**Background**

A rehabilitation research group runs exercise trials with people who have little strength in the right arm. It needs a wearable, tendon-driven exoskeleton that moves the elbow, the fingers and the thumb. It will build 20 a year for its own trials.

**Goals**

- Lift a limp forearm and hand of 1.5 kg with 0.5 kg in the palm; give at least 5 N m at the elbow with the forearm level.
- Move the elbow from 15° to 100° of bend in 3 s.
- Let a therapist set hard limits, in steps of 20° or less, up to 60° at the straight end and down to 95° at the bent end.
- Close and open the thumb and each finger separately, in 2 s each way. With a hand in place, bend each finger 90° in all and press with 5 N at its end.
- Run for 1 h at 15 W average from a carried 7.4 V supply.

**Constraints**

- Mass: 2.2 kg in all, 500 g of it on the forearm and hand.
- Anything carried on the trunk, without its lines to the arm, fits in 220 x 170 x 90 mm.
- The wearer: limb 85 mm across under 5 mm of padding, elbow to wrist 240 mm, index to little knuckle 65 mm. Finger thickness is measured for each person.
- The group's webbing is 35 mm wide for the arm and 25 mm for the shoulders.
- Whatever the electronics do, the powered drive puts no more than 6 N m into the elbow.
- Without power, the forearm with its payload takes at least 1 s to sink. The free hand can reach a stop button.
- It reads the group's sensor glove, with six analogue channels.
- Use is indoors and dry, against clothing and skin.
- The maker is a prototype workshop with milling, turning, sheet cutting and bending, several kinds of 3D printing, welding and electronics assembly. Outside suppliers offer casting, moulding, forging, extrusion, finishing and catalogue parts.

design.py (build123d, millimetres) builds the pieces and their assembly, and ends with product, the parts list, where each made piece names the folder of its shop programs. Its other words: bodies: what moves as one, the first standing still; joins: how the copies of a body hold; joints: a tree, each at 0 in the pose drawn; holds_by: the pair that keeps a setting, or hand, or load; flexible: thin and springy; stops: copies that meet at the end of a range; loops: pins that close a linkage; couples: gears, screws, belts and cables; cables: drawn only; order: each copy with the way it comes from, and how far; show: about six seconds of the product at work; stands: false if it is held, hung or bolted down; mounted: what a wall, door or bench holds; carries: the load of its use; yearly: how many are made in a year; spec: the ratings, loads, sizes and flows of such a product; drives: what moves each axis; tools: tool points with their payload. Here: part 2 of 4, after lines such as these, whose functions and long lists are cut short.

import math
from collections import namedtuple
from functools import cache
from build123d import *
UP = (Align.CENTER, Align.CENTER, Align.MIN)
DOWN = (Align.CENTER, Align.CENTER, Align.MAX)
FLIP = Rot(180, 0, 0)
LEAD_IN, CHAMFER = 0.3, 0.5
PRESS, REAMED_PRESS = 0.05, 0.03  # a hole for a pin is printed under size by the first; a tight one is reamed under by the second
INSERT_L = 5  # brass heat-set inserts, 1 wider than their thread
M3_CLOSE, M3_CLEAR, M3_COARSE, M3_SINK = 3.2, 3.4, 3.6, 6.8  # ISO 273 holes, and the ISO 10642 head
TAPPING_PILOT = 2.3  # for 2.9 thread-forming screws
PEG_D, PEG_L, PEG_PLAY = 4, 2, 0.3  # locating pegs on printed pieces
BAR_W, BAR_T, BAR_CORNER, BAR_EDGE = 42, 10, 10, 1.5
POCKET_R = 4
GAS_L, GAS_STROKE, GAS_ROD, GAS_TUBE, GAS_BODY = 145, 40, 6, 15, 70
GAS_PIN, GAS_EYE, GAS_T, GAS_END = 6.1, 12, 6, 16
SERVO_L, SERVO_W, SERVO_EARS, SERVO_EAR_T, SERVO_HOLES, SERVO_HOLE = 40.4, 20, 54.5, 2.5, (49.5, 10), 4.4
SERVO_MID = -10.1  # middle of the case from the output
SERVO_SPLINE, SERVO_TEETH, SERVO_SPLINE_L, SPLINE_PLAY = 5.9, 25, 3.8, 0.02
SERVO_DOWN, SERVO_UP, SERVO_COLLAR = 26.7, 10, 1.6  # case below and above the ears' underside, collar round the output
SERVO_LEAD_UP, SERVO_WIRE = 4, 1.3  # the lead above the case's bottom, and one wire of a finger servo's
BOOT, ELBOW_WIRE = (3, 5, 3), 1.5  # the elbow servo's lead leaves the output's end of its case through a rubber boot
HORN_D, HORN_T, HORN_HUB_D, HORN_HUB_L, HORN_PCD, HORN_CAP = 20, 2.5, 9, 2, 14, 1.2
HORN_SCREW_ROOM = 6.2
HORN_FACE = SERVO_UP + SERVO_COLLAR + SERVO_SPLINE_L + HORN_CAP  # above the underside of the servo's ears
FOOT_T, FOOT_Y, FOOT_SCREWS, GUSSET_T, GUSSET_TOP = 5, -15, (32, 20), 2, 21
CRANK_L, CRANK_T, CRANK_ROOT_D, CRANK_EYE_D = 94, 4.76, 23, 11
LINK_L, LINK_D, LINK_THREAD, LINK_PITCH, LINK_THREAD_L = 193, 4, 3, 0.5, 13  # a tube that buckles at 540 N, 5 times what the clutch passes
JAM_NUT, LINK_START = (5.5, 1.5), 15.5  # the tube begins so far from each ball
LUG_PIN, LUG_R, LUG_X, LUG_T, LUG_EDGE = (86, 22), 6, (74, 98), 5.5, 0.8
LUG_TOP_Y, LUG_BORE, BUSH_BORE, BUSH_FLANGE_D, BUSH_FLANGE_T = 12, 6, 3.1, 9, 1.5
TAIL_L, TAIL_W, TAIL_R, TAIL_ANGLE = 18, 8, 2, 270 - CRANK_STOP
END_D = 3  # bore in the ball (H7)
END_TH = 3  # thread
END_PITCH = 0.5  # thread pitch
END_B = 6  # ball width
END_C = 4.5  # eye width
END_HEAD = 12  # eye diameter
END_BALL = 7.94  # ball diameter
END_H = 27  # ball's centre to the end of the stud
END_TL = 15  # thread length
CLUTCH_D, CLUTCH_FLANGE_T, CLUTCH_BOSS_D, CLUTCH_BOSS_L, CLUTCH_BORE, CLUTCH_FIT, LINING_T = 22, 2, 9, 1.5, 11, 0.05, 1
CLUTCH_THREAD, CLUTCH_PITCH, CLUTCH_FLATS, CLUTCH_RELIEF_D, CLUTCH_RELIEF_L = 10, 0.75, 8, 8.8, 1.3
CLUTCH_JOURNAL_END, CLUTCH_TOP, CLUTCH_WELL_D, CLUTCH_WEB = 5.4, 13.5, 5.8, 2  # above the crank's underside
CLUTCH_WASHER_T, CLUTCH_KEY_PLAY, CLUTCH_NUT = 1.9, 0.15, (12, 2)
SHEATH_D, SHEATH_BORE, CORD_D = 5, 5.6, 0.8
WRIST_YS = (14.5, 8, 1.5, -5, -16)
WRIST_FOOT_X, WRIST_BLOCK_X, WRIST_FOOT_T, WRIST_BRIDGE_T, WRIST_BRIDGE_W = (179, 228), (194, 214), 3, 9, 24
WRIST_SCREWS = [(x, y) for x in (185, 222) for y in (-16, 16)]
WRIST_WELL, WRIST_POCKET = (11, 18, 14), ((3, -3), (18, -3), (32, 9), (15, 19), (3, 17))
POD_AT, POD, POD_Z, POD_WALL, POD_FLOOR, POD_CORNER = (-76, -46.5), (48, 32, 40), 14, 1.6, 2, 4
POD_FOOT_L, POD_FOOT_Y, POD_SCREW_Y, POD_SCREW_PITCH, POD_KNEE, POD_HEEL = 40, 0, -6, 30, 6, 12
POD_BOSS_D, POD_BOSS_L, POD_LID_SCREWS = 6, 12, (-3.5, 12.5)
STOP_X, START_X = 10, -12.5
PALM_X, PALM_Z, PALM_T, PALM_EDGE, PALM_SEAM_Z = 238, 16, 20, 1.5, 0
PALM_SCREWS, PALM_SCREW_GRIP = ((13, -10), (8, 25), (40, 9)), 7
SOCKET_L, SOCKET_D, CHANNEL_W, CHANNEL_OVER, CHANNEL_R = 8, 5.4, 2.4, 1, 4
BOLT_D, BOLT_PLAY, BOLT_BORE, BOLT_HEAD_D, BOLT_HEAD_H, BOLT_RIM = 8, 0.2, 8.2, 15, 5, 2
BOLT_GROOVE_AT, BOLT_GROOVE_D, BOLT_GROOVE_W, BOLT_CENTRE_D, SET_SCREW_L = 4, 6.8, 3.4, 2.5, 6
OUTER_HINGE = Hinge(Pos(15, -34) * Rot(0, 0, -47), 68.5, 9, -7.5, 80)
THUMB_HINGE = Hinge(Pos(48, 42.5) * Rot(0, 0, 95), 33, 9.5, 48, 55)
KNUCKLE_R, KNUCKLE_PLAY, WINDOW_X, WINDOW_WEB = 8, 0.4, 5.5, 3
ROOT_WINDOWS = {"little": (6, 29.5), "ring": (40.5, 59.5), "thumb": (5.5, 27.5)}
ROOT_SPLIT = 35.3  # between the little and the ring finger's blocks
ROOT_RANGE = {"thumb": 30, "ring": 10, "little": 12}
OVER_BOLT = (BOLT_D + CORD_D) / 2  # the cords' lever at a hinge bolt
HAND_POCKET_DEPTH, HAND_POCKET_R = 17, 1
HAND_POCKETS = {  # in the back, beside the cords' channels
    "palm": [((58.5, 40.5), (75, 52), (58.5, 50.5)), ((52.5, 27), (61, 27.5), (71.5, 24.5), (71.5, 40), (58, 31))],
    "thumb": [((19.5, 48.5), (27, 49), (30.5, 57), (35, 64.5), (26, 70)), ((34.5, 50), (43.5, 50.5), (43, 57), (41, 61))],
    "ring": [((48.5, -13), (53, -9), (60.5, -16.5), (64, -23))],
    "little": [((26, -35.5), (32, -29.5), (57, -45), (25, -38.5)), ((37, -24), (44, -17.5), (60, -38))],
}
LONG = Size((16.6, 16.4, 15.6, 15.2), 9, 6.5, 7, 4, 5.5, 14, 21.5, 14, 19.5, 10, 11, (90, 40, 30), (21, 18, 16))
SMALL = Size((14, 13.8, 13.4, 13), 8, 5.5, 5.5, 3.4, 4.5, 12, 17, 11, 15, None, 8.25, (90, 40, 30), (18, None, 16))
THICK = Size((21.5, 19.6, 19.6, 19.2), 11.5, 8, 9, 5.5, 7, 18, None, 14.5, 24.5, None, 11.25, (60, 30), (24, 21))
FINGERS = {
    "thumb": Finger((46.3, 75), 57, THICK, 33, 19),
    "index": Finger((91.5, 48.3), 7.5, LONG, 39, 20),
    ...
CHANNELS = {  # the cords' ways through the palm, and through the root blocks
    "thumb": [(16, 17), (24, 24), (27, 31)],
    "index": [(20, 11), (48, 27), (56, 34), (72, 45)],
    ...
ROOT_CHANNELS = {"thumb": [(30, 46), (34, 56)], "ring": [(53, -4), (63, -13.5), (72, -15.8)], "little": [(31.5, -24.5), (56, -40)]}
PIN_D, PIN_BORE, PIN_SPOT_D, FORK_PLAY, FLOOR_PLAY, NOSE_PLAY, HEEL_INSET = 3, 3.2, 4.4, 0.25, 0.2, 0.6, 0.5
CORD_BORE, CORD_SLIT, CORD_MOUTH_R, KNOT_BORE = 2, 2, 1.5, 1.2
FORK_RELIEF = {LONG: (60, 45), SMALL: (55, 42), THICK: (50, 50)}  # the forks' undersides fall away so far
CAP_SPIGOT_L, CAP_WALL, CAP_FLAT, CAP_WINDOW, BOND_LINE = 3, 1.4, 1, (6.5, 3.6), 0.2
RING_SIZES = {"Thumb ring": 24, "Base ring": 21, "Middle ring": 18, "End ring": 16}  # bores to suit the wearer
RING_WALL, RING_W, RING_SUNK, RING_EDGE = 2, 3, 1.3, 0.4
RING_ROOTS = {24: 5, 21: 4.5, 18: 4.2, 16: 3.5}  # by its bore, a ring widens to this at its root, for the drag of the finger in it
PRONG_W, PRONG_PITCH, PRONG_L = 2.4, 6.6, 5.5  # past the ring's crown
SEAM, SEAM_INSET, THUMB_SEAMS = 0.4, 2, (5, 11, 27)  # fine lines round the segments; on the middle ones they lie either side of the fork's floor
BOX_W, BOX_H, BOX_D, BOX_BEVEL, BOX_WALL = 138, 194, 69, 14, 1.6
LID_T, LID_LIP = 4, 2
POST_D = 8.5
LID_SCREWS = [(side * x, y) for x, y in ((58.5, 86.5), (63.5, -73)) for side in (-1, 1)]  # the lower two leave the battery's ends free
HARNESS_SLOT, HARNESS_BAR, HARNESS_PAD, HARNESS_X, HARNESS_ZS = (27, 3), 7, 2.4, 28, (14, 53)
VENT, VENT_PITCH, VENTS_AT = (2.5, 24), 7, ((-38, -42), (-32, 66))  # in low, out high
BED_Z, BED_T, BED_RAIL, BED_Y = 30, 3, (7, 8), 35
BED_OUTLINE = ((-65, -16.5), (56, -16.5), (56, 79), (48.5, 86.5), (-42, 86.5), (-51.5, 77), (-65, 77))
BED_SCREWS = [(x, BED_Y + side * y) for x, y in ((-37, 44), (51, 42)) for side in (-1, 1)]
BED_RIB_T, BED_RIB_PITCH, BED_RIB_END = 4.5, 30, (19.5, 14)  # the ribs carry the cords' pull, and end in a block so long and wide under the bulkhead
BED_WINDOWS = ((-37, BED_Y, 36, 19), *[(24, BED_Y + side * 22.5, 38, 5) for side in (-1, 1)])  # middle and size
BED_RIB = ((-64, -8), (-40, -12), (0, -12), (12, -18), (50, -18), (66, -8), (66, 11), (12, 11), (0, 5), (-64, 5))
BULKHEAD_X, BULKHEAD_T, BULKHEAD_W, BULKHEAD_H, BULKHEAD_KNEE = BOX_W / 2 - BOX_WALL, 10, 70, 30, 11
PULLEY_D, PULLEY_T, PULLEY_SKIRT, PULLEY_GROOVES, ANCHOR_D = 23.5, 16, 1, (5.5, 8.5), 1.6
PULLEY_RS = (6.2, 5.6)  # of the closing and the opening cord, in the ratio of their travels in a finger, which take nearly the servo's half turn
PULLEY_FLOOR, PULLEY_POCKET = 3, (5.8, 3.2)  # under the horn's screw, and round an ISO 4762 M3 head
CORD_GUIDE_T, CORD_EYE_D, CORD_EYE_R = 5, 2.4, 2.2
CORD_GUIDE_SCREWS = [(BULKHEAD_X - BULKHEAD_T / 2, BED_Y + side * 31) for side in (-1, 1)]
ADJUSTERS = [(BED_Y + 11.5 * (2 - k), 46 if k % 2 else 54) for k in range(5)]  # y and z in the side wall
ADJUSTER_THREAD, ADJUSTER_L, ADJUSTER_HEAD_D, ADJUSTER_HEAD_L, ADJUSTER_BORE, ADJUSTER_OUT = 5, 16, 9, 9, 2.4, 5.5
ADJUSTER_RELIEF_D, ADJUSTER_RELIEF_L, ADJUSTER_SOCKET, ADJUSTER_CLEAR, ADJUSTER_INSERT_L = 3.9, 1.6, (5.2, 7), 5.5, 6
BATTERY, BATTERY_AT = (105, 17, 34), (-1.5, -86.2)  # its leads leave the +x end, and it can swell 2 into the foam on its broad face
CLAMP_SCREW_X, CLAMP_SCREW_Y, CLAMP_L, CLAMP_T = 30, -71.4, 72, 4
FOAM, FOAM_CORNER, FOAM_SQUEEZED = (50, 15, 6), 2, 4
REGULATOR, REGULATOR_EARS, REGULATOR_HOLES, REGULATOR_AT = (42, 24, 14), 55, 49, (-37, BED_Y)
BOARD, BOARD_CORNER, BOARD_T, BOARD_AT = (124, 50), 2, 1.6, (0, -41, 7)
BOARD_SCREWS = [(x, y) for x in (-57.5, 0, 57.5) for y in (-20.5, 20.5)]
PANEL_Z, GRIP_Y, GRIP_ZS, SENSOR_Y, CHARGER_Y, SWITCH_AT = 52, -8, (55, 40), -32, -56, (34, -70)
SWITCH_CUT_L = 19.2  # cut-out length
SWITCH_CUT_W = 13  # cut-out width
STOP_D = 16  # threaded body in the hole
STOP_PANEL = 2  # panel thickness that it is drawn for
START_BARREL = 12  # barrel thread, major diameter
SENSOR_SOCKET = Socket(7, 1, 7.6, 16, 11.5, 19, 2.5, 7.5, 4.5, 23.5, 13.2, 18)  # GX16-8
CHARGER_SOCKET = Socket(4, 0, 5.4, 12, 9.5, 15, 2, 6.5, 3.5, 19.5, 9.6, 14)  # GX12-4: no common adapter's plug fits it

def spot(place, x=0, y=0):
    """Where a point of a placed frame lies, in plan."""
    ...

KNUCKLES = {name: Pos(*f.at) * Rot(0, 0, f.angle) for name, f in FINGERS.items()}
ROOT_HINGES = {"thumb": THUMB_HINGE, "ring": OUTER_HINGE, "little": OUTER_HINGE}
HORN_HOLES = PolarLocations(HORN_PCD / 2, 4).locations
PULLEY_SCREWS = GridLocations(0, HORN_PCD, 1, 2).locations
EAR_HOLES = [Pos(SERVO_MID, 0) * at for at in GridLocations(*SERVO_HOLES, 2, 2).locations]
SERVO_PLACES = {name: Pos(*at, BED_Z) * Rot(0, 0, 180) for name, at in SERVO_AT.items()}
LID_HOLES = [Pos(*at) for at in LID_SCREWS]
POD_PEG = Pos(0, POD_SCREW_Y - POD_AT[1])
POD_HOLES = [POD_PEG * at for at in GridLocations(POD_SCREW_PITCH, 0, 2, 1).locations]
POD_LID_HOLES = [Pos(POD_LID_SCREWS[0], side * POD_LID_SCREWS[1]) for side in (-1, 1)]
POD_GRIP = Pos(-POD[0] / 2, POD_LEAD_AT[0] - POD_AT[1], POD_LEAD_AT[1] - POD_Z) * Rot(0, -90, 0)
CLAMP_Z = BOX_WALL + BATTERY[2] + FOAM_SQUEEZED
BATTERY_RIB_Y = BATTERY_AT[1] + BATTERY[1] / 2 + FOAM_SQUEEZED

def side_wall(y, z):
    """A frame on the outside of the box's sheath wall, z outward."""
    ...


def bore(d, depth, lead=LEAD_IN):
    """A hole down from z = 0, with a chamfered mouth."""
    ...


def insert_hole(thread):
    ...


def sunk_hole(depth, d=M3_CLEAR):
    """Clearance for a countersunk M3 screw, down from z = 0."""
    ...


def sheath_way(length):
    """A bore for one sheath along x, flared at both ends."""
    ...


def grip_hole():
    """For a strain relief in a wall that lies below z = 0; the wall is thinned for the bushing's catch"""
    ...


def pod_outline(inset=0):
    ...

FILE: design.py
def make_button_pod():
    """A cup behind the upper bar, on a foot that lies on the bar's outer face; z = 0 under its floor"""
    wall, sole, toe = POD[1] / 2 - POD_WALL / 2, BAR_T - POD_Z, POD_FOOT_Y - POD_AT[1]
    with BuildPart() as pod:
        extrude(pod_outline(), amount=POD[2])
        chamfer(pod.faces().sort_by(Axis.Z)[0].edges(), BAR_EDGE)
        extrude(Pos(0, 0, POD_FLOOR) * pod_outline(POD_WALL), amount=POD[2], mode=Mode.SUBTRACT)
        with BuildSketch(Plane.YZ):
            Polygon((wall, sole), (toe, sole), (toe, sole + FOOT_T), (wall + POD_KNEE, sole + FOOT_T), (wall, sole + FOOT_T + POD_KNEE),
                    (wall, POD_FLOOR / 2), (wall - POD_HEEL, POD_FLOOR / 2), align=None)
        extrude(amount=POD_FOOT_L / 2, both=True)
        with Locations(*[Pos(0, 0, POD[2]) * at for at in POD_LID_HOLES]):
            Cylinder(POD_BOSS_D / 2, POD_BOSS_L, align=DOWN)
            add(bore(TAPPING_PILOT, POD_BOSS_L), mode=Mode.SUBTRACT)
        with Locations(*[Pos(0, 0, sole + FOOT_T) * at for at in POD_HOLES]):
            add(sunk_hole(FOOT_T), mode=Mode.SUBTRACT)
        with Locations(Pos(0, 0, sole) * POD_PEG):
            Cylinder(PEG_D / 2, PEG_L, align=DOWN)
        chamfer(pod.edges().filter_by_position(Axis.Z, sole - PEG_L - 0.1, sole - PEG_L + 0.1).filter_by(GeomType.CIRCLE), LEAD_IN)
        with Locations(POD_GRIP):
            add(grip_hole(), mode=Mode.SUBTRACT)
    return pod.part


def make_pod_lid():
    """z = 0 on the pod's rim"""
    with BuildPart() as lid:
        with BuildSketch():  # a locating lip in each corner
            add(pod_outline(POD_WALL + PEG_PLAY))
            Rectangle(POD[0] - 4 * POD_CORNER, POD[1], mode=Mode.SUBTRACT)
            Rectangle(POD[0], POD[1] - 3 * POD_CORNER, mode=Mode.SUBTRACT)
        extrude(amount=-LID_LIP)
        extrude(pod_outline(), amount=STOP_PANEL)
        chamfer(lid.faces().sort_by(Axis.Z)[-1].edges(), CHAMFER)
        for x, d in ((STOP_X, STOP_D), (START_X, START_BARREL)):
            with Locations((x, 0)):
                Hole((d + PEG_PLAY) / 2)
        with Locations(*POD_LID_HOLES):
            Hole(M3_CLOSE / 2)
    return lid.part


def make_crank():
    with BuildPart() as crank:
        with BuildSketch() as outline:
            slope = math.degrees(math.acos((CRANK_ROOT_D - CRANK_EYE_D) / 2 / CRANK_L))
            with BuildLine():
                root = CenterArc((0, 0), CRANK_ROOT_D / 2, slope, 360 - 2 * slope)
                eye = CenterArc((CRANK_L, 0), CRANK_EYE_D / 2, -slope, 2 * slope)
                Line(root @ 1, eye @ 0)
                Line(eye @ 1, root @ 0)
            make_face()
            with Locations(Rot(0, 0, TAIL_ANGLE)):  # the stop's tail
                Rectangle(TAIL_L, TAIL_W, align=(Align.MIN, Align.CENTER))
            fillet(outline.vertices().sort_by_distance(spot(Rot(0, 0, TAIL_ANGLE), TAIL_L))[:4], TAIL_R)
        extrude(amount=CRANK_T)
        Hole(CLUTCH_BORE / 2)
        with Locations((CRANK_L, 0)):
            Hole(LINK_THREAD / 2)  # tapped for the link's screw
    return crank.part


def spline_points(play):
    """The outline of the servos' 25-tooth spline, larger all round by the play."""
    tip, root, half = SERVO_SPLINE / 2 + play, 0.45 * SERVO_SPLINE + play, 0.65 * SERVO_SPLINE / SERVO_TEETH - play
    flank = math.sqrt(tip**2 - half**2) + play / 2
    return [spot(Rot(0, 0, 360 * k / SERVO_TEETH), x, y) for k in range(SERVO_TEETH) for x, y in ((flank, -half), (root, -half), (root, half), (flank, half))]


def make_clutch_hub():
    """Sits on the elbow servo's spline; the crank slips on its journal, and its flats key the pressure washer. z = 0 on the crank's underside"""
    journal_r, thread_r, relief_end = (CLUTCH_BORE - CLUTCH_FIT) / 2, CLUTCH_THREAD / 2, CLUTCH_JOURNAL_END + CLUTCH_RELIEF_L
    flange = -LINING_T - CLUTCH_FLANGE_T
    with BuildPart() as hub:
        with BuildSketch(Plane.XZ):
            Polygon((0, flange - CLUTCH_BOSS_L), (CLUTCH_BOSS_D / 2, flange - CLUTCH_BOSS_L), (CLUTCH_BOSS_D / 2, flange), (CLUTCH_D / 2, flange), (CLUTCH_D / 2, -LINING_T),
                    (journal_r, -LINING_T), (journal_r, CLUTCH_JOURNAL_END - CHAMFER), (thread_r, CLUTCH_JOURNAL_END), (CLUTCH_RELIEF_D / 2, CLUTCH_JOURNAL_END),
                    (CLUTCH_RELIEF_D / 2, relief_end), (thread_r, relief_end), (thread_r, CLUTCH_TOP - CHAMFER), (thread_r - CHAMFER, CLUTCH_TOP), (0, CLUTCH_TOP), align=None)
        revolve(axis=Axis.Z)
        with BuildSketch(Plane.XY.offset(CLUTCH_JOURNAL_END)):
            with GridLocations(0, CLUTCH_FLATS + CLUTCH_THREAD, 1, 2):
                Rectangle(CLUTCH_BORE, CLUTCH_THREAD)
        extrude(amount=CLUTCH_TOP, mode=Mode.SUBTRACT)
        with BuildSketch(Plane.XY.offset(-HORN_CAP)):
            Polygon(*spline_points(SPLINE_PLAY), align=None)
        extrude(amount=-SERVO_SPLINE_L, mode=Mode.SUBTRACT)
        with Locations((0, 0, CLUTCH_WEB - HORN_CAP)):
            Cylinder(CLUTCH_WELL_D / 2, CLUTCH_TOP, align=UP, mode=Mode.SUBTRACT)
        Hole(M3_CLOSE / 2)
    return hub.part


def make_clutch_washer():
    """Keyed on the hub's flats, so that a slip doesn't turn the nuts"""
    with BuildPart() as washer:
        Cylinder(CLUTCH_D / 2, CLUTCH_WASHER_T, align=UP)
        with BuildSketch():
            Circle((CLUTCH_THREAD + CLUTCH_KEY_PLAY) / 2)
            Rectangle(CLUTCH_D, CLUTCH_FLATS + CLUTCH_KEY_PLAY, mode=Mode.INTERSECT)
        extrude(amount=CLUTCH_WASHER_T, mode=Mode.SUBTRACT)
    return washer.part


def make_link_rod():
    """A tube, tapped at both ends for the rod ends; x = 0 on the crank's ball."""
    with BuildPart() as rod:
        with Locations(Pos(LINK_L / 2, 0) * Rot(0, 90, 0)):
            Cylinder(LINK_D / 2, LINK_L - 2 * LINK_START)
            Hole((LINK_THREAD - LINK_PITCH) / 2)
        with Locations(Pos(LINK_START, 0) * Rot(0, 90, 0), Pos(LINK_L - LINK_START, 0) * Rot(0, -90, 0)):
            Cylinder(LINK_THREAD / 2, LINK_THREAD_L, align=UP, mode=Mode.SUBTRACT)
    return rod.part


def make_lug_bush():
    """Pressed into the lug, it takes the clamp of the link's screw off the nylon; z = 0 under its flange"""
    with BuildPart() as bush:
        Cylinder((LUG_BORE + REAMED_PRESS) / 2, LUG_T, align=DOWN)
        chamfer(bush.edges().group_by(Axis.Z)[0], LEAD_IN)
        Cylinder(BUSH_FLANGE_D / 2, BUSH_FLANGE_T, align=UP)
        Hole(BUSH_BORE / 2)
    return bush.part


def make_wrist_connector():
    """Bridges from the forearm bar over the sheaths to the back of the palm"""
    back, half = PALM_Z + PALM_T / 2, WRIST_BRIDGE_W / 2
    with BuildPart() as wrist:
        with BuildSketch(Plane.XY.offset(BAR_T)):
            with Locations((sum(WRIST_FOOT_X) / 2, 0)):
                RectangleRounded(WRIST_FOOT_X[1] - WRIST_FOOT_X[0], BAR_W - 1, 7)
        extrude(amount=WRIST_FOOT_T)
        with BuildSketch(Plane.YZ.offset(WRIST_BLOCK_X[0])):
            Polygon((-20.5, BAR_T + 1), (19, BAR_T + 1), (19, PALM_Z + 3), (half, back + WRIST_BRIDGE_T), (-half, back + WRIST_BRIDGE_T), (-20.5, PALM_Z + 3), align=None)
        extrude(amount=WRIST_BLOCK_X[1] - WRIST_BLOCK_X[0])
        with BuildSketch(Plane.XY.offset(back)) as bridge:
            Polygon((WRIST_BLOCK_X[1] - 1, -half), *[(PALM_X + x, y) for x, y in ((2, -half), (8, -16), (18, -16), (46, 6.5), (46, 14), (13, 31), (2, 31), (-2, half))], (WRIST_BLOCK_X[1] - 1, half), align=None)
            fillet([v for v in bridge.vertices() if v.X > WRIST_BLOCK_X[1]], 4)
        extrude(amount=WRIST_BRIDGE_T)
        with BuildSketch(Plane.XY.offset(back + WRIST_BRIDGE_T)) as pocket:
            Polygon(*[(PALM_X + x, y) for x, y in WRIST_POCKET], align=None)
            fillet(pocket.vertices(), POCKET_R / 2)
        extrude(amount=WRIST_FOOT_T - WRIST_BRIDGE_T, mode=Mode.SUBTRACT)
        with Locations((WRIST_BLOCK_X[0] + WRIST_FOOT_T, 0, back + WRIST_BRIDGE_T)):
            Box(*WRIST_WELL, align=(Align.MIN, Align.CENTER, Align.MAX), mode=Mode.SUBTRACT)
        with Locations(*[(WRIST_BLOCK_X[0], y, PALM_Z) for y in WRIST_YS]):
            add(sheath_way(WRIST_BLOCK_X[1] - WRIST_BLOCK_X[0]), mode=Mode.SUBTRACT)
        with Locations(*[(x, y, BAR_T + WRIST_FOOT_T) for x, y in WRIST_SCREWS]):
            add(sunk_hole(WRIST_FOOT_T), mode=Mode.SUBTRACT)
        with Locations(*[(PALM_X + x, y, back + PALM_SCREW_GRIP) for x, y in PALM_SCREWS]):
            Cylinder(M3_SINK / 2, WRIST_BRIDGE_T, align=UP, mode=Mode.SUBTRACT)
            add(sunk_hole(PALM_SCREW_GRIP), mode=Mode.SUBTRACT)
    return wrist.part


# ---- Hand

@cache
def tongue(size, neck, bend):
    """Two plates on a web, round a pin at the origin, rooted at x = -neck. The opening cord wraps the web; the closing cord spans the joint below it.
    Under each plate stands a heel, on which the floor of the fork's slot lands at that bend."""
    nose, web, floor = size.reach - NOSE_PLAY, size.back - CORD_D / 2, size.reach + FLOOR_PLAY
    root, sole = -neck - 0.5, HEEL_INSET - min(size.diameters) / 2
    with BuildPart() as plates:
        with BuildSketch(Plane.XZ):
            with Locations(Rot(0, 0, -bend) * Pos(floor, 0)):
                Rectangle(3 * neck, 2 * neck, align=(Align.MAX, Align.MAX))
            with Locations((root, sole)):
                Rectangle(3 * neck, -sole, align=(Align.MIN, Align.MIN), mode=Mode.INTERSECT)
            Circle(nose)
            Rectangle(-root, 2 * nose, align=(Align.MAX, Align.CENTER))
        extrude(amount=size.tongue / 2, both=True)
        cheeks = plates.edges().group_by(Axis.Y)
        chamfer((cheeks[0] + cheeks[-1]).filter_by(GeomType.CIRCLE), LEAD_IN)
        Box(4 * neck, CORD_SLIT, 4 * neck, mode=Mode.SUBTRACT)
        with BuildSketch(Plane.XZ):
            Circle(web)
            Rectangle(-root, 2 * web, align=(Align.MAX, Align.CENTER))
            with Locations((0, CORD_BORE / 2 - size.arm)):
                Rectangle(4 * neck, web, align=(Align.CENTER, Align.MAX), mode=Mode.SUBTRACT)
        extrude(amount=CORD_SLIT / 2, both=True)
        with Locations(*[Rot(side * 90, 0, 0) * Pos(0, 0, size.tongue / 2) for side in (-1, 1)]):
            add(bore(PIN_BORE - PRESS, size.tongue - 1), mode=Mode.SUBTRACT)
    return plates.part


@cache
def cord_mouth(depth):
    """Rounds the floor of the closing cord's way, at z = -depth, where it leaves a face at x = 0 toward +x"""
    r = CORD_MOUTH_R
    with BuildPart() as mouth:
        with BuildSketch(Plane.XZ):
            with Locations((-r, 0.1 - depth - r)):
                Rectangle(r, r + 0.5, align=(Align.MIN, Align.MIN))
                Circle(r, mode=Mode.SUBTRACT)
        extrude(amount=CORD_BORE / 2 - 0.1, both=True)
    return mouth.part


@cache
def fork(size, reach, relief):
    """What is cut from a segment that ends at x = reach past a pin at the origin. Its back stays square, as the stop when straight."""
    r, far, floor = reach - 0.4, size.diameters[0], -size.reach - FLOOR_PLAY
    slant = Rot(0, 0, -relief)
    with BuildPart() as cut:
        with BuildSketch(Plane.XZ):
            Polygon((0, 0), spot(slant, r, 0), spot(slant, r, -far), (spot(slant, r, -far)[0], -2 * far), (far, -2 * far), (far, 0), align=None)
            Circle(r, mode=Mode.SUBTRACT)
        extrude(amount=far, both=True)
        with Locations((floor, 0)):
            Box(2 * far, size.tongue + 2 * FORK_PLAY, 2 * far, align=(Align.MIN, Align.CENTER, Align.CENTER))
            add(cord_mouth(size.arm + CORD_BORE / 2))
        with Locations(*[Rot(side * 90, 0, 0) * Pos(0, 0, size.pin / 2) for side in (-1, 1)]):  # the pin is pressed flush with these spot faces
            add(bore(PIN_D - PRESS, size.pin / 2))
            Cylinder(PIN_SPOT_D / 2, far, align=UP)
    return cut.part


def barrel(start, end, d0, d1, seams=()):
    """A segment's body along x, a little full in the middle, with fine seams round it."""
    middle = (start + end) / 2, (d0 + d1) / 4 + 0.1
    with BuildPart() as body:
        with BuildSketch():
            with BuildLine():
                Polyline((start, d0 / 2), (start, 0), (end, 0), (end, d1 / 2))
                side = ThreePointArc((end, d1 / 2), middle, (start, d0 / 2))
            make_face()
            for seam in seams:
                with Locations(side @ ((end - seam) / (end - start))):
                    RegularPolygon(SEAM, 4, mode=Mode.SUBTRACT)
        revolve(axis=Axis.X)
    return body.part


def cord_bores(size, start, end, drop=0):
    """The opening cord's bore falls by the drop along its length."""
    with BuildPart() as bores:
        for z, fall in ((-size.arm, 0), (size.back, drop)):
            with BuildSketch(Plane.YZ.offset(start)):
                with Locations((0, z)):
                    Circle(CORD_BORE / 2)
            extrude(amount=math.hypot(end - start, fall), dir=(end - start, 0, -fall))
    return bores.part


def ring_place(x, d, bore_d):
    """A ring's middle, under a segment that is d thick there."""
    return Pos(x, 0, RING_SUNK - RING_WALL - (d + bore_d) / 2)


def ring_outline(bore_d):
    """The ring's disc, with two prongs toward +y that straddle the closing cord."""
    with BuildSketch() as outline:
        Circle(bore_d / 2 + RING_WALL)
        with GridLocations(PRONG_PITCH, 0, 2, 1):
            Rectangle(PRONG_W, bore_d / 2 + RING_WALL + PRONG_L, align=(Align.CENTER, Align.MIN))
    return outline.sketch


RING_UPRIGHT = Location(Plane.YZ)


@cache
def ring_seat(bore_d):
    """Takes the ring's crown and prongs, with a bond line all round."""
    with BuildPart() as seat:
        with BuildSketch(Plane.YZ):
            add(ring_outline(bore_d))
            offset(amount=BOND_LINE, kind=Kind.INTERSECTION)
        extrude(amount=RING_ROOTS[bore_d] / 2 + BOND_LINE, both=True)
    return seat.part


def finger_ring(bore_d):
    r, root = bore_d / 2 + RING_WALL, RING_ROOTS[bore_d] / 2
    with BuildPart() as ring:
        extrude(ring_outline(bore_d), amount=root, both=True)
        chamfer(ring.faces().group_by(Axis.Y)[-1].edges(), LEAD_IN)
        with BuildSketch(Plane.YZ):
            Polygon((-r - 1, RING_W / 2), (r, root), (r, root + 1), (-r - 1, root + 1), align=None)
            mirror(about=Plane.XZ)
        extrude(amount=2 * r, both=True, mode=Mode.SUBTRACT)
        Hole(bore_d / 2)
        fillet([edge for edge in ring.edges().filter_by(GeomType.ELLIPSE) if edge.is_closed], RING_EDGE)
    return ring.part


def make_thumb_ring():
    return finger_ring(RING_SIZES["Thumb ring"])


def make_base_ring():
    return finger_ring(RING_SIZES["Base ring"])


def make_middle_ring():
    return finger_ring(RING_SIZES["Middle ring"])


def make_end_ring():
    return finger_ring(RING_SIZES["End ring"])


def base_ring_place(finger):
    return ring_place(finger.ring, sum(finger.size.diameters[:2]) / 2, finger.size.bores[0])


def middle_ring_place(size):
    return ring_place(size.middle_ring, size.diameters[1], size.bores[1])


def end_ring_place(size):
    return ring_place(size.end_ring, size.diameters[3], size.bores[-1])


def base_segment(name):
    finger = FINGERS[name]
    size = finger.size
    seams = [finger.ring + 2 * SEAM_INSET, *(THUMB_SEAMS if name == "thumb" else ())]
    with BuildPart() as segment:
        add(barrel(-size.neck, finger.base + size.reach, *size.diameters[:2], seams))
        with Locations(Rot(0, 0, 180)):
            add(fork(size, size.neck, size.ranges[0] + 2), mode=Mode.SUBTRACT)
        with Locations((finger.base, 0)):
            add(fork(size, size.reach, FORK_RELIEF[size][0]), mode=Mode.SUBTRACT)
        add(cord_bores(size, 0, finger.base), mode=Mode.SUBTRACT)
        with Locations(base_ring_place(finger)):
            add(ring_seat(size.bores[0]), mode=Mode.SUBTRACT)
    return segment.part


def middle_segment(size):
    with BuildPart() as segment:
        add(barrel(size.reach, size.middle + size.reach, *size.diameters[1:3], (size.middle - size.reach - SEAM_INSET, size.middle - size.reach + SEAM_INSET)))
        with Locations(Rot(0, 0, 180)):
            add(tongue(size, size.reach, size.ranges[1]))
        with Locations(Pos(size.reach, 0) * Rot(0, 0, 180)):
            add(cord_mouth(size.arm + CORD_BORE / 2), mode=Mode.SUBTRACT)
        with Locations((size.middle, 0)):
            add(fork(size, size.reach, FORK_RELIEF[size][1]), mode=Mode.SUBTRACT)
        add(cord_bores(size, size.reach, size.middle), mode=Mode.SUBTRACT)
        if size.middle_ring:
            with Locations(middle_ring_place(size)):
                add(ring_seat(size.bores[1]), mode=Mode.SUBTRACT)
    return segment.part


def knot_holes(size):
    """On the end of a finger's last segment, z outward. Each cord has a stopper knot of its own on one of them"""
    return [Pos(size.end + CAP_SPIGOT_L, 0, side * size.arm) * Rot(0, 90, 0) for side in (-1, 1)]


def end_segment(size):
    spigot_r = size.diameters[3] / 2 - CAP_WALL
    with BuildPart() as segment:
        with Locations(Pos(size.end, 0) * Rot(0, 90, 0)):
            Cylinder(spigot_r, CAP_SPIGOT_L, align=UP)
        with Locations((size.end, spigot_r - CAP_FLAT)):  # a flat clocks the cap
            Box(CAP_SPIGOT_L, 2 * CAP_FLAT, 2 * spigot_r, align=(Align.MIN, Align.MIN, Align.CENTER), mode=Mode.SUBTRACT)
        chamfer(segment.edges().group_by(Axis.X)[-1], LEAD_IN)
        add(barrel(size.reach, size.end, *size.diameters[2:]))
        with Locations(Rot(0, 0, 180)):
            add(tongue(size, size.reach, size.ranges[-1]))
        with Locations(Pos(size.reach, 0) * Rot(0, 0, 180)):
            add(cord_mouth(size.arm + CORD_BORE / 2), mode=Mode.SUBTRACT)
        add(cord_bores(size, size.reach, size.end, size.back - size.arm), mode=Mode.SUBTRACT)
        with Locations(*knot_holes(size)):
            Cylinder((KNOT_BORE - PRESS) / 2, CAP_SPIGOT_L + 0.5, align=DOWN, mode=Mode.SUBTRACT)
        with Locations(end_ring_place(size)):
            add(ring_seat(size.bores[-1]), mode=Mode.SUBTRACT)
    return segment.part


def tip_cap(size):
    """A dome along x, hollow for the cords' knots."""
    r = size.diameters[3] / 2
    seat_r = r - CAP_WALL + BOND_LINE
    with BuildPart() as cap:
        with BuildSketch():
            with BuildLine():
                Spline((0, r), (0.45 * size.tip, 0.93 * r), (0.82 * size.tip, 0.62 * r), (size.tip, 0), tangents=((1, 0), (0, -1)))
                Polyline((size.tip, 0), (0.7 * size.tip, 0), (0.7 * size.tip, r / 3), (CAP_SPIGOT_L + 2, seat_r - 0.3), (CAP_SPIGOT_L + 0.3, seat_r), (0, seat_r), (0, r))
            make_face()
        revolve(axis=Axis.X)
        with BuildSketch(Plane.YZ):  # the key on the spigot's flat
            with Locations((seat_r - CAP_FLAT, 0)):
                Rectangle(r, 2 * r, align=(Align.MIN, Align.CENTER))
            Circle(seat_r + CAP_WALL / 4, mode=Mode.INTERSECT)
        extrude(amount=CAP_SPIGOT_L)
        with BuildSketch():  # the cords are knotted and changed through this window in its back
            with Locations((CAP_SPIGOT_L + 0.5 + CAP_WINDOW[0] / 2, 0)):
                SlotOverall(*CAP_WINDOW)
        extrude(amount=r, mode=Mode.SUBTRACT)
    return cap.part


def make_thumb_base():
    return base_segment("thumb")


def make_index_base():
    return base_segment("index")


def make_middle_base():
    return base_segment("middle")


def make_ring_base():
    return base_segment("ring")


def make_little_base():
    return base_segment("little")


def make_finger_middle():
    return middle_segment(LONG)


def make_little_middle():
    return middle_segment(SMALL)


def make_finger_end():
    return end_segment(LONG)


def make_little_end():
    return end_segment(SMALL)


def make_thumb_end():
    return end_segment(THICK)


def make_finger_tip():
    return tip_cap(LONG)


def make_little_tip():
    return tip_cap(SMALL)


def make_thumb_tip():
    return tip_cap(THICK)


def knuckle_face(name, y=0):
    """A point on the face from which that finger's tongue stands."""
    return spot(KNUCKLES[name], -FINGERS[name].size.neck, y)


def channel_levels(name):
    """A channel's floor below the palm's middle, and its roof above."""
    return [max(lever, OVER_BOLT) + CHANNEL_OVER for lever in (FINGERS[name].size.arm, FINGERS[name].size.back)]


def channel(name, points):
    """An upright slot along the points, round at its corners, for one finger's two cords."""
    below, above = channel_levels(name)
    with BuildPart() as slot:
        with BuildSketch(Plane.XY.offset(-below)):
            with BuildLine(mode=Mode.PRIVATE) as path:
                FilletPolyline(*points, radius=CHANNEL_R)
            SlotArc(path.wire(), CHANNEL_W)
        extrude(amount=below + above, dir=(0, 0, 1))
    return slot.part


def knuckle_mouth(name):
    return KNUCKLES[name] * Pos(-FINGERS[name].size.neck, 0) * cord_mouth(channel_levels(name)[0])


def hand_pocket(corners):
    """Lightens a piece of the hand from its back"""
    with BuildPart() as pocket:
        with BuildSketch(Plane.XY.offset(PALM_T / 2)) as outline:
            Polygon(*corners, align=None)
            fillet(outline.vertices(), HAND_POCKET_R)
        extrude(amount=HAND_POCKET_DEPTH, dir=(0, 0, -1))
    return pocket.part

def make_palm():
    outer, thumb = OUTER_HINGE, THUMB_HINGE
    on_outer, on_thumb = (lambda x, y: spot(outer.place, x, y)), (lambda x, y: spot(thumb.place, x, y))
    outline = [
        (2, 27), (0, 20), (0, -26), on_outer(-9, outer.head), on_outer(8, outer.head), on_outer(11.5, -3.5), on_outer(11.5, 0),
        on_outer(-outer.wall, 0), on_outer(-outer.wall, outer.span), on_outer(8, outer.span),
        knuckle_face("middle", -11.5), knuckle_face("middle", 11.5), (75, 28), (74.5, 35.5), knuckle_face("index", -10.5), knuckle_face("index", 9.5),
        on_thumb(10, 0), on_thumb(-thumb.wall, 0), on_thumb(-thumb.wall, thumb.span), on_thumb(9.5, thumb.span), on_thumb(9.5, thumb.head - 2.5),
        on_thumb(7, thumb.head), on_thumb(-7, thumb.head),
    ]
    with BuildPart() as palm:
        with BuildSketch():
            Polygon(*outline, align=None)
        extrude(amount=PALM_T / 2, both=True)
        chamfer(palm.edges().group_by(Axis.Z)[0] + palm.edges().group_by(Axis.Z)[-1], PALM_EDGE)
        with BuildSketch(Plane.XY.offset(PALM_SEAM_Z)):  # a seam along the index finger's side
            with BuildLine(mode=Mode.PRIVATE):
                side = Line(knuckle_face("index", 9.5), on_thumb(10, 0))
            SlotArc(side, 2 * SEAM)
        extrude(amount=SEAM, both=True, mode=Mode.SUBTRACT)
        for corners in HAND_POCKETS["palm"]:
            add(hand_pocket(corners), mode=Mode.SUBTRACT)
        for (name, points), y in zip(CHANNELS.items(), WRIST_YS):
            last = [] if name in ROOT_HINGES else [knuckle_face(name)]
            add(channel(name, [(SOCKET_L - 1, y), *points, *last]), mode=Mode.SUBTRACT)
        with Locations(*[Pos(0, y) * Rot(0, -90, 0) for y in WRIST_YS]):  # the sheaths butt in these sockets
            add(bore(SOCKET_D, SOCKET_L), mode=Mode.SUBTRACT)
        with Locations(KNUCKLES["index"], KNUCKLES["middle"]):
            add(tongue(LONG, LONG.neck, LONG.ranges[0]))
        add([knuckle_mouth("index"), knuckle_mouth("middle")], mode=Mode.SUBTRACT)
        for hinge in (outer, thumb):
            with Locations(bolt_place(hinge)):
                add(bore(BOLT_D, hinge.length + 0.6), mode=Mode.SUBTRACT)
            with Locations(set_screw_place(hinge)):
                add(bore(4, 4.5), mode=Mode.SUBTRACT)
                Cylinder(M3_CLOSE / 2, PALM_T / 2, align=DOWN, mode=Mode.SUBTRACT)
        with Locations(*[(x, y, PALM_T / 2) for x, y in PALM_SCREWS]):
            add(insert_hole(3), mode=Mode.SUBTRACT)
    return palm.part


def bolt_place(hinge):
    """Under the hinge bolt's head, z outward."""
    return hinge.place * Pos(0, hinge.head) * Rot(90 if hinge.head < 0 else -90, 0, 0)


def set_screw_place(hinge):
    """On the back of the palm, over the bolt's groove."""
    return hinge.place * Pos(0, hinge.head - math.copysign(BOLT_GROOVE_AT, hinge.head), PALM_T / 2)


def hinge_bolt(hinge):
    """A plain shank under a domed head at z = 0; a set screw in its groove keeps it in."""
    r, head_r = (BOLT_D - BOLT_PLAY) / 2, BOLT_HEAD_D / 2
    with BuildPart() as bolt:
        with BuildSketch(Plane.XZ):
            with BuildLine():
                Polyline((0, BOLT_HEAD_H), (0, -hinge.length), (r - CHAMFER, -hinge.length), (r, CHAMFER - hinge.length), (r, 0), (head_r, 0), (head_r, BOLT_RIM))
                TangentArc((0, BOLT_HEAD_H), (head_r, BOLT_RIM), tangent=(1, 0))
            make_face()
            with Locations((BOLT_GROOVE_D / 2, -BOLT_GROOVE_AT)):
                Rectangle(r, BOLT_GROOVE_W, align=(Align.MIN, Align.CENTER), mode=Mode.SUBTRACT)
        revolve(axis=Axis.Z)
        with Locations((0, 0, -hinge.length)):  # centre hole
            Cone(BOLT_CENTRE_D / 2, 0, BOLT_CENTRE_D / 2 / math.tan(math.radians(30)), align=UP, mode=Mode.SUBTRACT)
    return bolt.part


def make_palm_bolt():
    return hinge_bolt(OUTER_HINGE)


def make_thumb_bolt():
    return hinge_bolt(THUMB_HINGE)


def root_block(name, sides, outline, rounded=None):
    """A block on two knuckles of its hinge bolt. Their backs butt on the palm when it lies flat, and their heels at the end of its range.
    A knuckle that lies beside another block's is rounded instead, between those two places on the bolt."""
    hinge, window, swing, size = ROOT_HINGES[name], ROOT_WINDOWS[name], ROOT_RANGE[name], FINGERS[name].size
    at = lambda x, y: spot(hinge.place, x, y)
    across_bolt = Plane(hinge.place * Rot(90, 0, 0))
    knuckles = [(sides[0], window[0]), (window[1], sides[1])]
    with BuildPart() as block:
        with BuildSketch():
            Polygon(at(-hinge.wall, sides[0]), at(WINDOW_X, sides[0]), *outline, at(WINDOW_X, sides[1]), at(-hinge.wall, sides[1]), align=None)
        extrude(amount=PALM_T / 2, both=True)
        chamfer(block.edges().group_by(Axis.Z)[0] + block.edges().group_by(Axis.Z)[-1], PALM_EDGE)
        with BuildSketch(across_bolt):  # the heels, and a flat that clears the palm on the way to them
            with Locations(Rot(0, 0, swing) * Pos(-hinge.wall, 0), Rot(0, 0, swing / 2) * Pos(FLOOR_PLAY - hinge.wall * math.cos(math.radians(swing / 2)), 0)):
                Rectangle(PALM_T, 2 * PALM_T, align=(Align.MAX, Align.CENTER))
        extrude(amount=-hinge.span, mode=Mode.SUBTRACT)
        if rounded:
            with BuildSketch(across_bolt.offset(-rounded[0])):
                with Locations((WINDOW_X - 1.5, 0)):
                    Rectangle(PALM_T, PALM_T, align=(Align.MAX, Align.MAX))
                Circle(KNUCKLE_R, mode=Mode.SUBTRACT)
            extrude(amount=rounded[0] - rounded[1], mode=Mode.SUBTRACT)
        with Locations(hinge.place * Pos(WINDOW_X, sum(window) / 2, PALM_T / 2 - (WINDOW_WEB if rounded else 0))):  # the two outer windows are closed at the back
            Box(PALM_T, window[1] - window[0], 2 * PALM_T, align=(Align.MAX, Align.CENTER, Align.MAX), mode=Mode.SUBTRACT)
        for faces in knuckles:  # each bore is chamfered on the side from which the bolt comes
            with Locations(bolt_place(hinge) * Pos(0, 0, -min(abs(y - hinge.head) for y in faces))):
                add(bore(BOLT_BORE, faces[1] - faces[0] + 0.1, CHAMFER), mode=Mode.SUBTRACT)
        add(channel(name, [*ROOT_CHANNELS[name], knuckle_face(name)]), mode=Mode.SUBTRACT)
        for corners in HAND_POCKETS[name]:
            add(hand_pocket(corners), mode=Mode.SUBTRACT)
        with Locations(KNUCKLES[name]):
            add(tongue(size, size.neck, size.ranges[0]))
        add(knuckle_mouth(name), mode=Mode.SUBTRACT)
    return block.part


def make_thumb_block():
    return root_block("thumb", (KNUCKLE_PLAY, THUMB_HINGE.span - KNUCKLE_PLAY), [(46, 56.5), knuckle_face("thumb", -10.5), knuckle_face("thumb", 14.5), (22.5, 70.5)])


def make_ring_block():
    return root_block("ring", (ROOT_SPLIT + KNUCKLE_PLAY / 2, OUTER_HINGE.span - KNUCKLE_PLAY), [(62, -25), knuckle_face("ring", -9.5), knuckle_face("ring", 8), (64.5, -8), (64.5, 6)],
                      (ROOT_SPLIT, ROOT_WINDOWS["ring"][0]))


def make_little_block():
    return root_block("little", (KNUCKLE_PLAY, ROOT_SPLIT - KNUCKLE_PLAY / 2), [spot(OUTER_HINGE.place, 10, KNUCKLE_PLAY), knuckle_face("little", -7.5), knuckle_face("little", 8), (61.5, -35)],
                      (ROOT_WINDOWS["little"][1], ROOT_SPLIT))


# ---- Box

def box_outline(inset=0):
    with BuildSketch() as outline:
        Rectangle(BOX_W - 2 * inset, BOX_H - 2 * inset)
        chamfer(outline.vertices(), BOX_BEVEL - inset * (2 - math.sqrt(2)))
    return outline.sketch


def make_box():
    bed_seat = BED_Z - BED_RAIL[1]
    posts = [
        *[(x, y, BOX_D) for x, y in LID_SCREWS],
        *[(x, y, bed_seat) for x, y in BED_SCREWS],
        *[(side * CLAMP_SCREW_X, CLAMP_SCREW_Y, CLAMP_Z) for side in (-1, 1)],
        *[(BOARD_AT[0] + x, BOARD_AT[1] + y, BOARD_AT[2]) for x, y in BOARD_SCREWS],
    ]
    with BuildPart() as box:
        extrude(box_outline(), amount=BOX_D)
        chamfer(box.faces().sort_by(Axis.Z)[0].edges(), 0.4)
        extrude(Pos(0, 0, BOX_WALL) * box_outline(BOX_WALL), amount=BOX_D, mode=Mode.SUBTRACT)
        for x, y, top in posts:
            with Locations((x, y, 1)):
                Cylinder(POST_D / 2, top - 1, align=UP)
        with BuildSketch(Plane.XY.offset(1)):  # the battery's pocket
            with Locations(BATTERY_AT):
                with GridLocations(BATTERY[0] + 2.6, 0, 2, 1):
                    Rectangle(2, BATTERY[1] + 2)
        extrude(amount=14)
        with Locations((0, BATTERY_RIB_Y, 1)):
            Box(2 * CLAMP_SCREW_X, 2, BATTERY[2] - FOAM[1] / 2, align=(Align.CENTER, Align.MIN, Align.MIN))
        with Locations(*posts):
            add(bore(4, INSERT_L + 0.6), mode=Mode.SUBTRACT)
        with Locations(*[side_wall(*at) for at in ADJUSTERS]):
            add(bore(ADJUSTER_CLEAR, BOX_WALL), mode=Mode.SUBTRACT)
        for y, socket in ((SENSOR_Y, SENSOR_SOCKET), (CHARGER_Y, CHARGER_SOCKET)):
            with Locations(side_wall(y, PANEL_Z)):
                Cylinder(socket.thread / 2 + 0.15, BOX_WALL, align=DOWN, mode=Mode.SUBTRACT)
        with Locations(*[side_wall(GRIP_Y, z) for z in GRIP_ZS]):
            add(grip_hole(), mode=Mode.SUBTRACT)
        inside, pitch, z = BOX_H / 2 - BOX_WALL, HARNESS_BAR + HARNESS_SLOT[1], HARNESS_ZS[0]
        with BuildSketch(*[Plane.YZ.offset(side * HARNESS_X) for side in (-1, 1)]):  # the top wall is thicker where the box hangs
            Polygon((inside, z - pitch - HARNESS_PAD), (inside, z + pitch), (inside - HARNESS_PAD, z + pitch), (inside - HARNESS_PAD, z - pitch), align=None)
        extrude(amount=HARNESS_SLOT[0] / 2 + HARNESS_BAR, both=True)
        with BuildSketch(*[Plane.XZ.offset(-side * inside).shift_origin((0, side * inside, z)) for side, z in zip((1, -1), HARNESS_ZS)]):
            with GridLocations(2 * HARNESS_X, pitch, 2, 2):
                SlotOverall(*HARNESS_SLOT)
        extrude(amount=BOX_WALL + HARNESS_PAD, both=True, mode=Mode.SUBTRACT)
    return box.part


def make_lid():
    """z = 0 on the box's rim."""
    with BuildPart() as lid:
        extrude(box_outline(), amount=LID_T)
        chamfer(lid.faces().sort_by(Axis.Z)[-1].edges(), 0.8)
        extrude(box_outline(BOX_WALL + 0.3), amount=-LID_LIP)  # locating lip
        extrude(Pos(0, 0, LID_T - BOX_WALL) * box_outline(2 * BOX_WALL), amount=-2 * LID_T, mode=Mode.SUBTRACT)
        with Locations(*LID_HOLES):
            Cylinder(POST_D / 2 + 0.5, LID_LIP, align=DOWN, mode=Mode.SUBTRACT)
            Cylinder(POST_D / 2, LID_T - 1, align=UP)
        with Locations(*[Pos(0, 0, LID_T) * at for at in LID_HOLES]):
            add(sunk_hole(LID_T, M3_COARSE), mode=Mode.SUBTRACT)  # coarse, as they lie 200 apart on two prints
        with BuildSketch(Plane.XY.offset(LID_T)):  # vents and the main switch's opening
            with Locations(*VENTS_AT):
                with GridLocations(VENT_PITCH, 0, 6, 1):
                    SlotOverall(VENT[1], VENT[0], rotation=90)
            with Locations(SWITCH_AT):
                Rectangle(SWITCH_CUT_L + 0.2, SWITCH_CUT_W)
        extrude(amount=-LID_T, mode=Mode.SUBTRACT)
    return lid.part


EAR_PILOTS = [spot(place * hole) for place in SERVO_PLACES.values() for hole in EAR_HOLES]
REGULATOR_PILOTS = [(REGULATOR_AT[0] + side * REGULATOR_HOLES / 2, REGULATOR_AT[1]) for side in (-1, 1)]


def make_servo_bed():
    """Holds the finger servos in groups of three and two, and the sheaths' adjusters, so that no cord pulls on the box; z = 0 on its top"""
    inner = BULKHEAD_X - BULKHEAD_T
    with BuildPart() as bed:
        with BuildSketch() as outline:
            Polygon(*BED_OUTLINE, align=None)
            fillet(outline.vertices(), 2)
        extrude(amount=-BED_T)
        with BuildSketch():
            for x in sorted({round(x, 2) for x, y in EAR_PILOTS}):  # a rail under each row of ears
                ys = [y for row, y in EAR_PILOTS if abs(row - x) < 0.1]
                with Locations((x, BED_Y)):
                    RectangleRounded(BED_RAIL[0], max(ys) - min(ys) + BED_RAIL[0], 2)
            with Locations(*BED_SCREWS):
                Circle(POST_D / 2)
        extrude(amount=-BED_RAIL[1])
        with BuildSketch(*[Plane.XZ.offset(side * BED_RIB_PITCH / 2 - BED_Y) for side in (-1, 1)]):
            Polygon(*BED_RIB, align=None)
        extrude(amount=BED_RIB_T / 2, both=True)
        with Locations(*[(BULKHEAD_X, BED_Y + side * BED_RIB_PITCH / 2) for side in (-1, 1)]):
            Box(*BED_RIB_END, BULKHEAD_KNEE, align=(Align.MAX, Align.CENTER, Align.MIN))
        with BuildSketch(Plane.XZ.offset(-BED_Y)):  # the bulkhead lies against the box's wall
            Polygon((inner - 2, -BED_T), (BULKHEAD_X, -BED_T), (BULKHEAD_X, BULKHEAD_H), (inner, BULKHEAD_H), (inner, BULKHEAD_KNEE),
                    (inner + BULKHEAD_T / 2, BULKHEAD_KNEE / 2), (inner + BULKHEAD_T / 2, 0), (inner - 2, 0), align=None)
        extrude(amount=BULKHEAD_W / 2, both=True)
        with Locations(*[Pos(-BOX_WALL, 0, -BED_Z) * side_wall(*at) for at in ADJUSTERS]):
            add(bore(ADJUSTER_THREAD + 1, ADJUSTER_INSERT_L), mode=Mode.SUBTRACT)
            Cylinder(ADJUSTER_CLEAR / 2, BULKHEAD_T, align=DOWN, mode=Mode.SUBTRACT)
        with Locations(*[(x, y, BULKHEAD_H) for x, y in CORD_GUIDE_SCREWS]):
            add(bore(TAPPING_PILOT, BED_RAIL[1]), mode=Mode.SUBTRACT)
        with BuildSketch():
            with Locations(*[Pos(0, 0, -BED_Z) * place for place in SERVO_PLACES.values()]):
                with Locations((SERVO_MID, 0)):
                    Rectangle(SERVO_L + 0.5, SERVO_W + 0.5)
                with Locations((SERVO_MID + SERVO_L / 2, 0)):
                    Rectangle(5, 4.6)  # lets the lead through
            with Locations(*EAR_PILOTS, *REGULATOR_PILOTS):
                Circle(TAPPING_PILOT / 2)
            for x, y, *size in BED_WINDOWS:
                with Locations((x, y)):
                    RectangleRounded(*size, 2)
        extrude(amount=-BED_RAIL[1], mode=Mode.SUBTRACT)
        with Locations(*BED_SCREWS):
            add(sunk_hole(BED_RAIL[1]), mode=Mode.SUBTRACT)
    return bed.part


def make_cord_guide():
    """Turns each pair of cords straight into its adjuster; it hangs on the bulkhead's inner top edge, the origin"""
    low, flange = BULKHEAD_KNEE + PEG_PLAY - BULKHEAD_H, BULKHEAD_T - 1
    with BuildPart() as guide:
        with BuildSketch(Plane.XZ):
            Polygon((0, 0), (flange, 0), (flange, SERVO_EAR_T), (1 - CORD_GUIDE_T, SERVO_EAR_T), (-CORD_GUIDE_T, SERVO_EAR_T - 1), (-CORD_GUIDE_T, low), (0, low), align=None)
        extrude(amount=BULKHEAD_W / 2, both=True)
        with BuildSketch(Plane.YZ):
            with Locations(*[(y - BED_Y, z - BED_Z - BULKHEAD_H) for y, z in ADJUSTERS]):
                Circle(CORD_EYE_D / 2)
        extrude(amount=-CORD_GUIDE_T, mode=Mode.SUBTRACT)
        fillet(guide.edges().filter_by(GeomType.CIRCLE).group_by(Axis.X)[0], CORD_EYE_R)
        with Locations(*[(BULKHEAD_T / 2, y - BED_Y) for _, y in CORD_GUIDE_SCREWS]):
            Cylinder(M3_CLEAR / 2, SERVO_EAR_T, align=UP, mode=Mode.SUBTRACT)
    return guide.part


def make_pulley():
    """The lower groove winds the closing cord while the upper pays out the opening cord; z = 0 on the horn"""
    base_r, rim_r = PULLEY_D / 2, HORN_D / 2
    grooves = [point for z, r in zip(PULLEY_GROOVES, PULLEY_RS) for point in ((rim_r, z - 1), (r - CORD_D / 2, z - 0.55), (r - CORD_D / 2, z + 0.55), (rim_r, z + 1))]
    with BuildPart() as pulley:
        with BuildSketch(Plane.XZ):
            Polygon((M3_CLOSE / 2, 0), (HORN_D / 2 + 0.25, 0), (HORN_D / 2 + 0.25 + LEAD_IN, -PULLEY_SKIRT), (base_r, -PULLEY_SKIRT), (base_r, PULLEY_FLOOR), *grooves,
                    (rim_r, PULLEY_T), (HORN_SCREW_ROOM / 2, PULLEY_T), (HORN_SCREW_ROOM / 2, PULLEY_FLOOR), (M3_CLOSE / 2, PULLEY_FLOOR), align=None)
        revolve(axis=Axis.Z)
        with Locations(*[at * FLIP for at in PULLEY_SCREWS]):  # the heads of two screws in the horn drive it, and the horn's own screw holds it down
            add(bore(*PULLEY_POCKET), mode=Mode.SUBTRACT)
        # Each cord goes in to the middle bore and is tied off at one of the two screws on top, where it can be drawn tight again on its own
        with Locations(*[Pos(0, 0, PULLEY_T) * at for at in PULLEY_SCREWS]):
            add(bore(TAPPING_PILOT, PULLEY_T - PULLEY_GROOVES[1]), mode=Mode.SUBTRACT)
        with Locations(*[Pos(0, 0, z) * Rot(0, turn, 0) for z, turn in zip(PULLEY_GROOVES, (90, -90))]):
            Cylinder(ANCHOR_D / 2, rim_r, align=UP, mode=Mode.SUBTRACT)
    return pulley.part


def make_adjuster():
    """A hollow screw that moves the sheath's end, to tension the cords; z = 0 under its head"""
    r, head_r = ADJUSTER_THREAD / 2, ADJUSTER_HEAD_D / 2
    with BuildPart() as adjuster:
        with BuildSketch(Plane.XZ):
            Polygon((0, -ADJUSTER_L), (r - CHAMFER, -ADJUSTER_L), (r, CHAMFER - ADJUSTER_L), (r, -ADJUSTER_RELIEF_L),
                    (ADJUSTER_RELIEF_D / 2, -ADJUSTER_RELIEF_L), (ADJUSTER_RELIEF_D / 2, 0), (head_r - CHAMFER, 0), (head_r, CHAMFER),
                    (head_r, ADJUSTER_HEAD_L - CHAMFER), (head_r - CHAMFER, ADJUSTER_HEAD_L), (0, ADJUSTER_HEAD_L), align=None)
        revolve(axis=Axis.Z)
        with Locations(Pos(0, 0, -ADJUSTER_L) * FLIP):
            add(bore(ADJUSTER_BORE, ADJUSTER_L + ADJUSTER_HEAD_L), mode=Mode.SUBTRACT)
        with Locations((0, 0, ADJUSTER_HEAD_L)):
            add(bore(*ADJUSTER_SOCKET), mode=Mode.SUBTRACT)
    return adjuster.part


def make_battery_clamp():
    """z = 0 on its posts, x = y = 0 between its screws"""
    reach = BATTERY_AT[1] - BATTERY[1] / 2 + 0.7 - CLAMP_SCREW_Y
    with BuildPart() as clamp:
        with BuildSketch():
            with Locations((0, (reach + 5) / 2)):
                RectangleRounded(CLAMP_L, 5 - reach, 4)
        extrude(amount=CLAMP_T)
        with Locations((0, 0, CLAMP_T)):
            with GridLocations(2 * CLAMP_SCREW_X, 0, 2, 1):
                add(sunk_hole(CLAMP_T), mode=Mode.SUBTRACT)
    return clamp.part


def make_battery_pad():
    with BuildPart() as pad:
        with BuildSketch():
            RectangleRounded(*FOAM[:2], FOAM_CORNER)
        extrude(amount=FOAM[2])
    return pad.part


def make_controller_board():
    with BuildPart() as board:
        with BuildSketch():
            RectangleRounded(*BOARD, BOARD_CORNER)
            with Locations(*BOARD_SCREWS):
                Circle(M3_CLOSE / 2, mode=Mode.SUBTRACT)
        extrude(amount=BOARD_T)
    return board.part


# ---- Bought units

def servo_case():
    with BuildPart() as case:
        with Locations((SERVO_MID, 0, -SERVO_DOWN)):
            Box(SERVO_L, SERVO_W, SERVO_DOWN + SERVO_UP, align=UP)
        fillet(case.edges().filter_by(Axis.Z), 1)
        for z in (SERVO_UP - 0.14 * (SERVO_UP + SERVO_DOWN), 0.25 * SERVO_UP - 0.75 * SERVO_DOWN):  # seams between top, middle and bottom
            with BuildSketch(Plane.XY.offset(z)):
                with Locations((SERVO_MID, 0)):
                    Rectangle(SERVO_L + 1, SERVO_W + 1)
                    Rectangle(SERVO_L - 0.5, SERVO_W - 0.5, mode=Mode.SUBTRACT)
            extrude(amount=0.25, mode=Mode.SUBTRACT)
        with BuildSketch():
            with Locations((SERVO_MID, 0)):
                RectangleRounded(SERVO_EARS, SERVO_W, 1.6)
            with Locations(*EAR_HOLES):
                Circle(SERVO_HOLE / 2, mode=Mode.SUBTRACT)
        extrude(amount=SERVO_EAR_T)
        with Locations((0, 0, SERVO_UP)):
            Cylinder(6.5, SERVO_COLLAR, align=UP)
        with Locations((-8, 0, SERVO_UP)):
            Cylinder(5, SERVO_COLLAR, align=UP)
        with Locations((0, 0, SERVO_UP + SERVO_COLLAR)):
            Cylinder(SERVO_SPLINE / 2 + 0.2, 2, align=DOWN, mode=Mode.SUBTRACT)
    return case.part


def make_finger_servo_case():
    return servo_case()


def make_elbow_servo_case():
    with BuildPart() as case:
        add(servo_case())
        with Locations((SERVO_MID + SERVO_L / 2, 0, SERVO_LEAD_UP - SERVO_DOWN)):
            Box(*BOOT, align=(Align.MIN, Align.CENTER, Align.CENTER))
    return case.part


def spline_shaft(play):
    """The servo's output below z = 0, larger all round by the play."""
    with BuildPart() as shaft:
        Cylinder(SERVO_SPLINE / 2 + play, SERVO_SPLINE_L + 2, align=DOWN)
        with PolarLocations(SERVO_SPLINE / 2 + play, SERVO_TEETH):
            Box(0.1 * SERVO_SPLINE, 1.3 * SERVO_SPLINE / SERVO_TEETH - 2 * play, SERVO_SPLINE_L - 0.4, align=DOWN, mode=Mode.SUBTRACT)
    return shaft.part


def servo_output():
    with BuildPart() as output:
        with Locations((0, 0, HORN_FACE - HORN_CAP)):
            add(spline_shaft(0))
            Cylinder(1.5, SERVO_SPLINE_L + 1, align=DOWN, mode=Mode.SUBTRACT)
    return output.part


def make_finger_servo_output():
    return servo_output()


def make_elbow_servo_output():
    return servo_output()


def make_servo_horn():
    """z = 0 on its outer face."""
    with BuildPart() as horn:
        Cylinder(HORN_D / 2, HORN_T, align=DOWN)
        Cylinder(HORN_HUB_D / 2, HORN_T + HORN_HUB_L, align=DOWN)
        with Locations((0, 0, -HORN_CAP)):
            add(spline_shaft(SPLINE_PLAY), mode=Mode.SUBTRACT)
        Hole(M3_CLOSE / 2)
        with Locations(*HORN_HOLES):
            Hole(1.5)
    return horn.part


def make_link_end():
    with BuildPart() as body:
        with Locations(Location((0, 0, 0), (90, 0, 0))):
            Cylinder(END_HEAD / 2, END_C)
        fillet(body.edges().filter_by(GeomType.CIRCLE), END_C * 0.15)
        with BuildSketch(Plane.XZ):  # half of the neck and stud, turned about z
            with BuildLine():
                Polyline((0, -END_BALL / 4 - END_HEAD / 4), (END_TH * 0.58, -END_BALL / 4 - END_HEAD / 4), (END_TH * 0.56, -END_HEAD / 2 - END_PITCH), (END_TH / 2, END_TL - END_H), (END_TH / 2, END_PITCH - END_H), (END_TH / 2 - END_PITCH * 0.7, -END_H), (0, -END_H), close=True)
            make_face()
        revolve(axis=Axis.Z)
        with Locations(Location((0, END_C / 2, 0), (90, 0, 0)), Location((0, -END_C / 2, 0), (90, 0, 0))):
            Cylinder(END_BALL * 0.35 + END_HEAD * 0.15, END_C * 0.1, mode=Mode.SUBTRACT)  # the race lies a little below the eye's faces
        Sphere(END_BALL / 2 + 0.03, mode=Mode.SUBTRACT)
    return body.part


def make_link_ball():
    with BuildPart() as ball:
        Sphere(END_BALL / 2)
        Box(END_BALL, END_B, END_BALL, mode=Mode.INTERSECT)
        with Locations(Location((0, 0, 0), (90, 0, 0))):
            Cylinder(END_D / 2, END_B, mode=Mode.SUBTRACT)
    return ball.part


def gas_eye():
    """A flat eye on the origin, its neck along x."""
    with BuildPart() as eye:
        Cylinder(GAS_EYE / 2, GAS_T)
        Box(GAS_END - 3, 0.8 * GAS_EYE, GAS_T, align=(Align.MIN, Align.CENTER, Align.CENTER))
        with Locations(Pos(GAS_END, 0) * Rot(0, 90, 0)):
            Cylinder(0.45 * GAS_EYE, 3, align=DOWN)
        Hole(GAS_PIN / 2)
    return eye.part


def make_gas_spring_tube():
    mouth = Pos(GAS_END + GAS_BODY, 0) * Rot(0, 90, 0)
    with BuildPart() as tube:
        with Locations(mouth):
            Cylinder(GAS_TUBE / 2, GAS_BODY, align=DOWN)
        fillet(tube.edges().filter_by(GeomType.CIRCLE), 0.1 * GAS_TUBE)
        with Locations(mouth * Pos(0, 0, -0.6 * GAS_TUBE)):
            Torus(GAS_TUBE / 2 + 0.6, 1.2, mode=Mode.SUBTRACT)  # the groove that holds the rod's guide
        with Locations(mouth):
            Cylinder(GAS_ROD / 2 + 0.1, GAS_BODY - 6, align=DOWN, mode=Mode.SUBTRACT)
        add(gas_eye())
    return tube.part


def make_gas_spring_rod():
    with BuildPart() as rod:
        with Locations(Pos(GAS_END, 0) * Rot(0, 90, 0)):
            Cylinder(GAS_ROD / 2, GAS_L - 2 * GAS_END - 8 - GAS_STROKE, align=UP)
        add(gas_eye())
    return rod.part
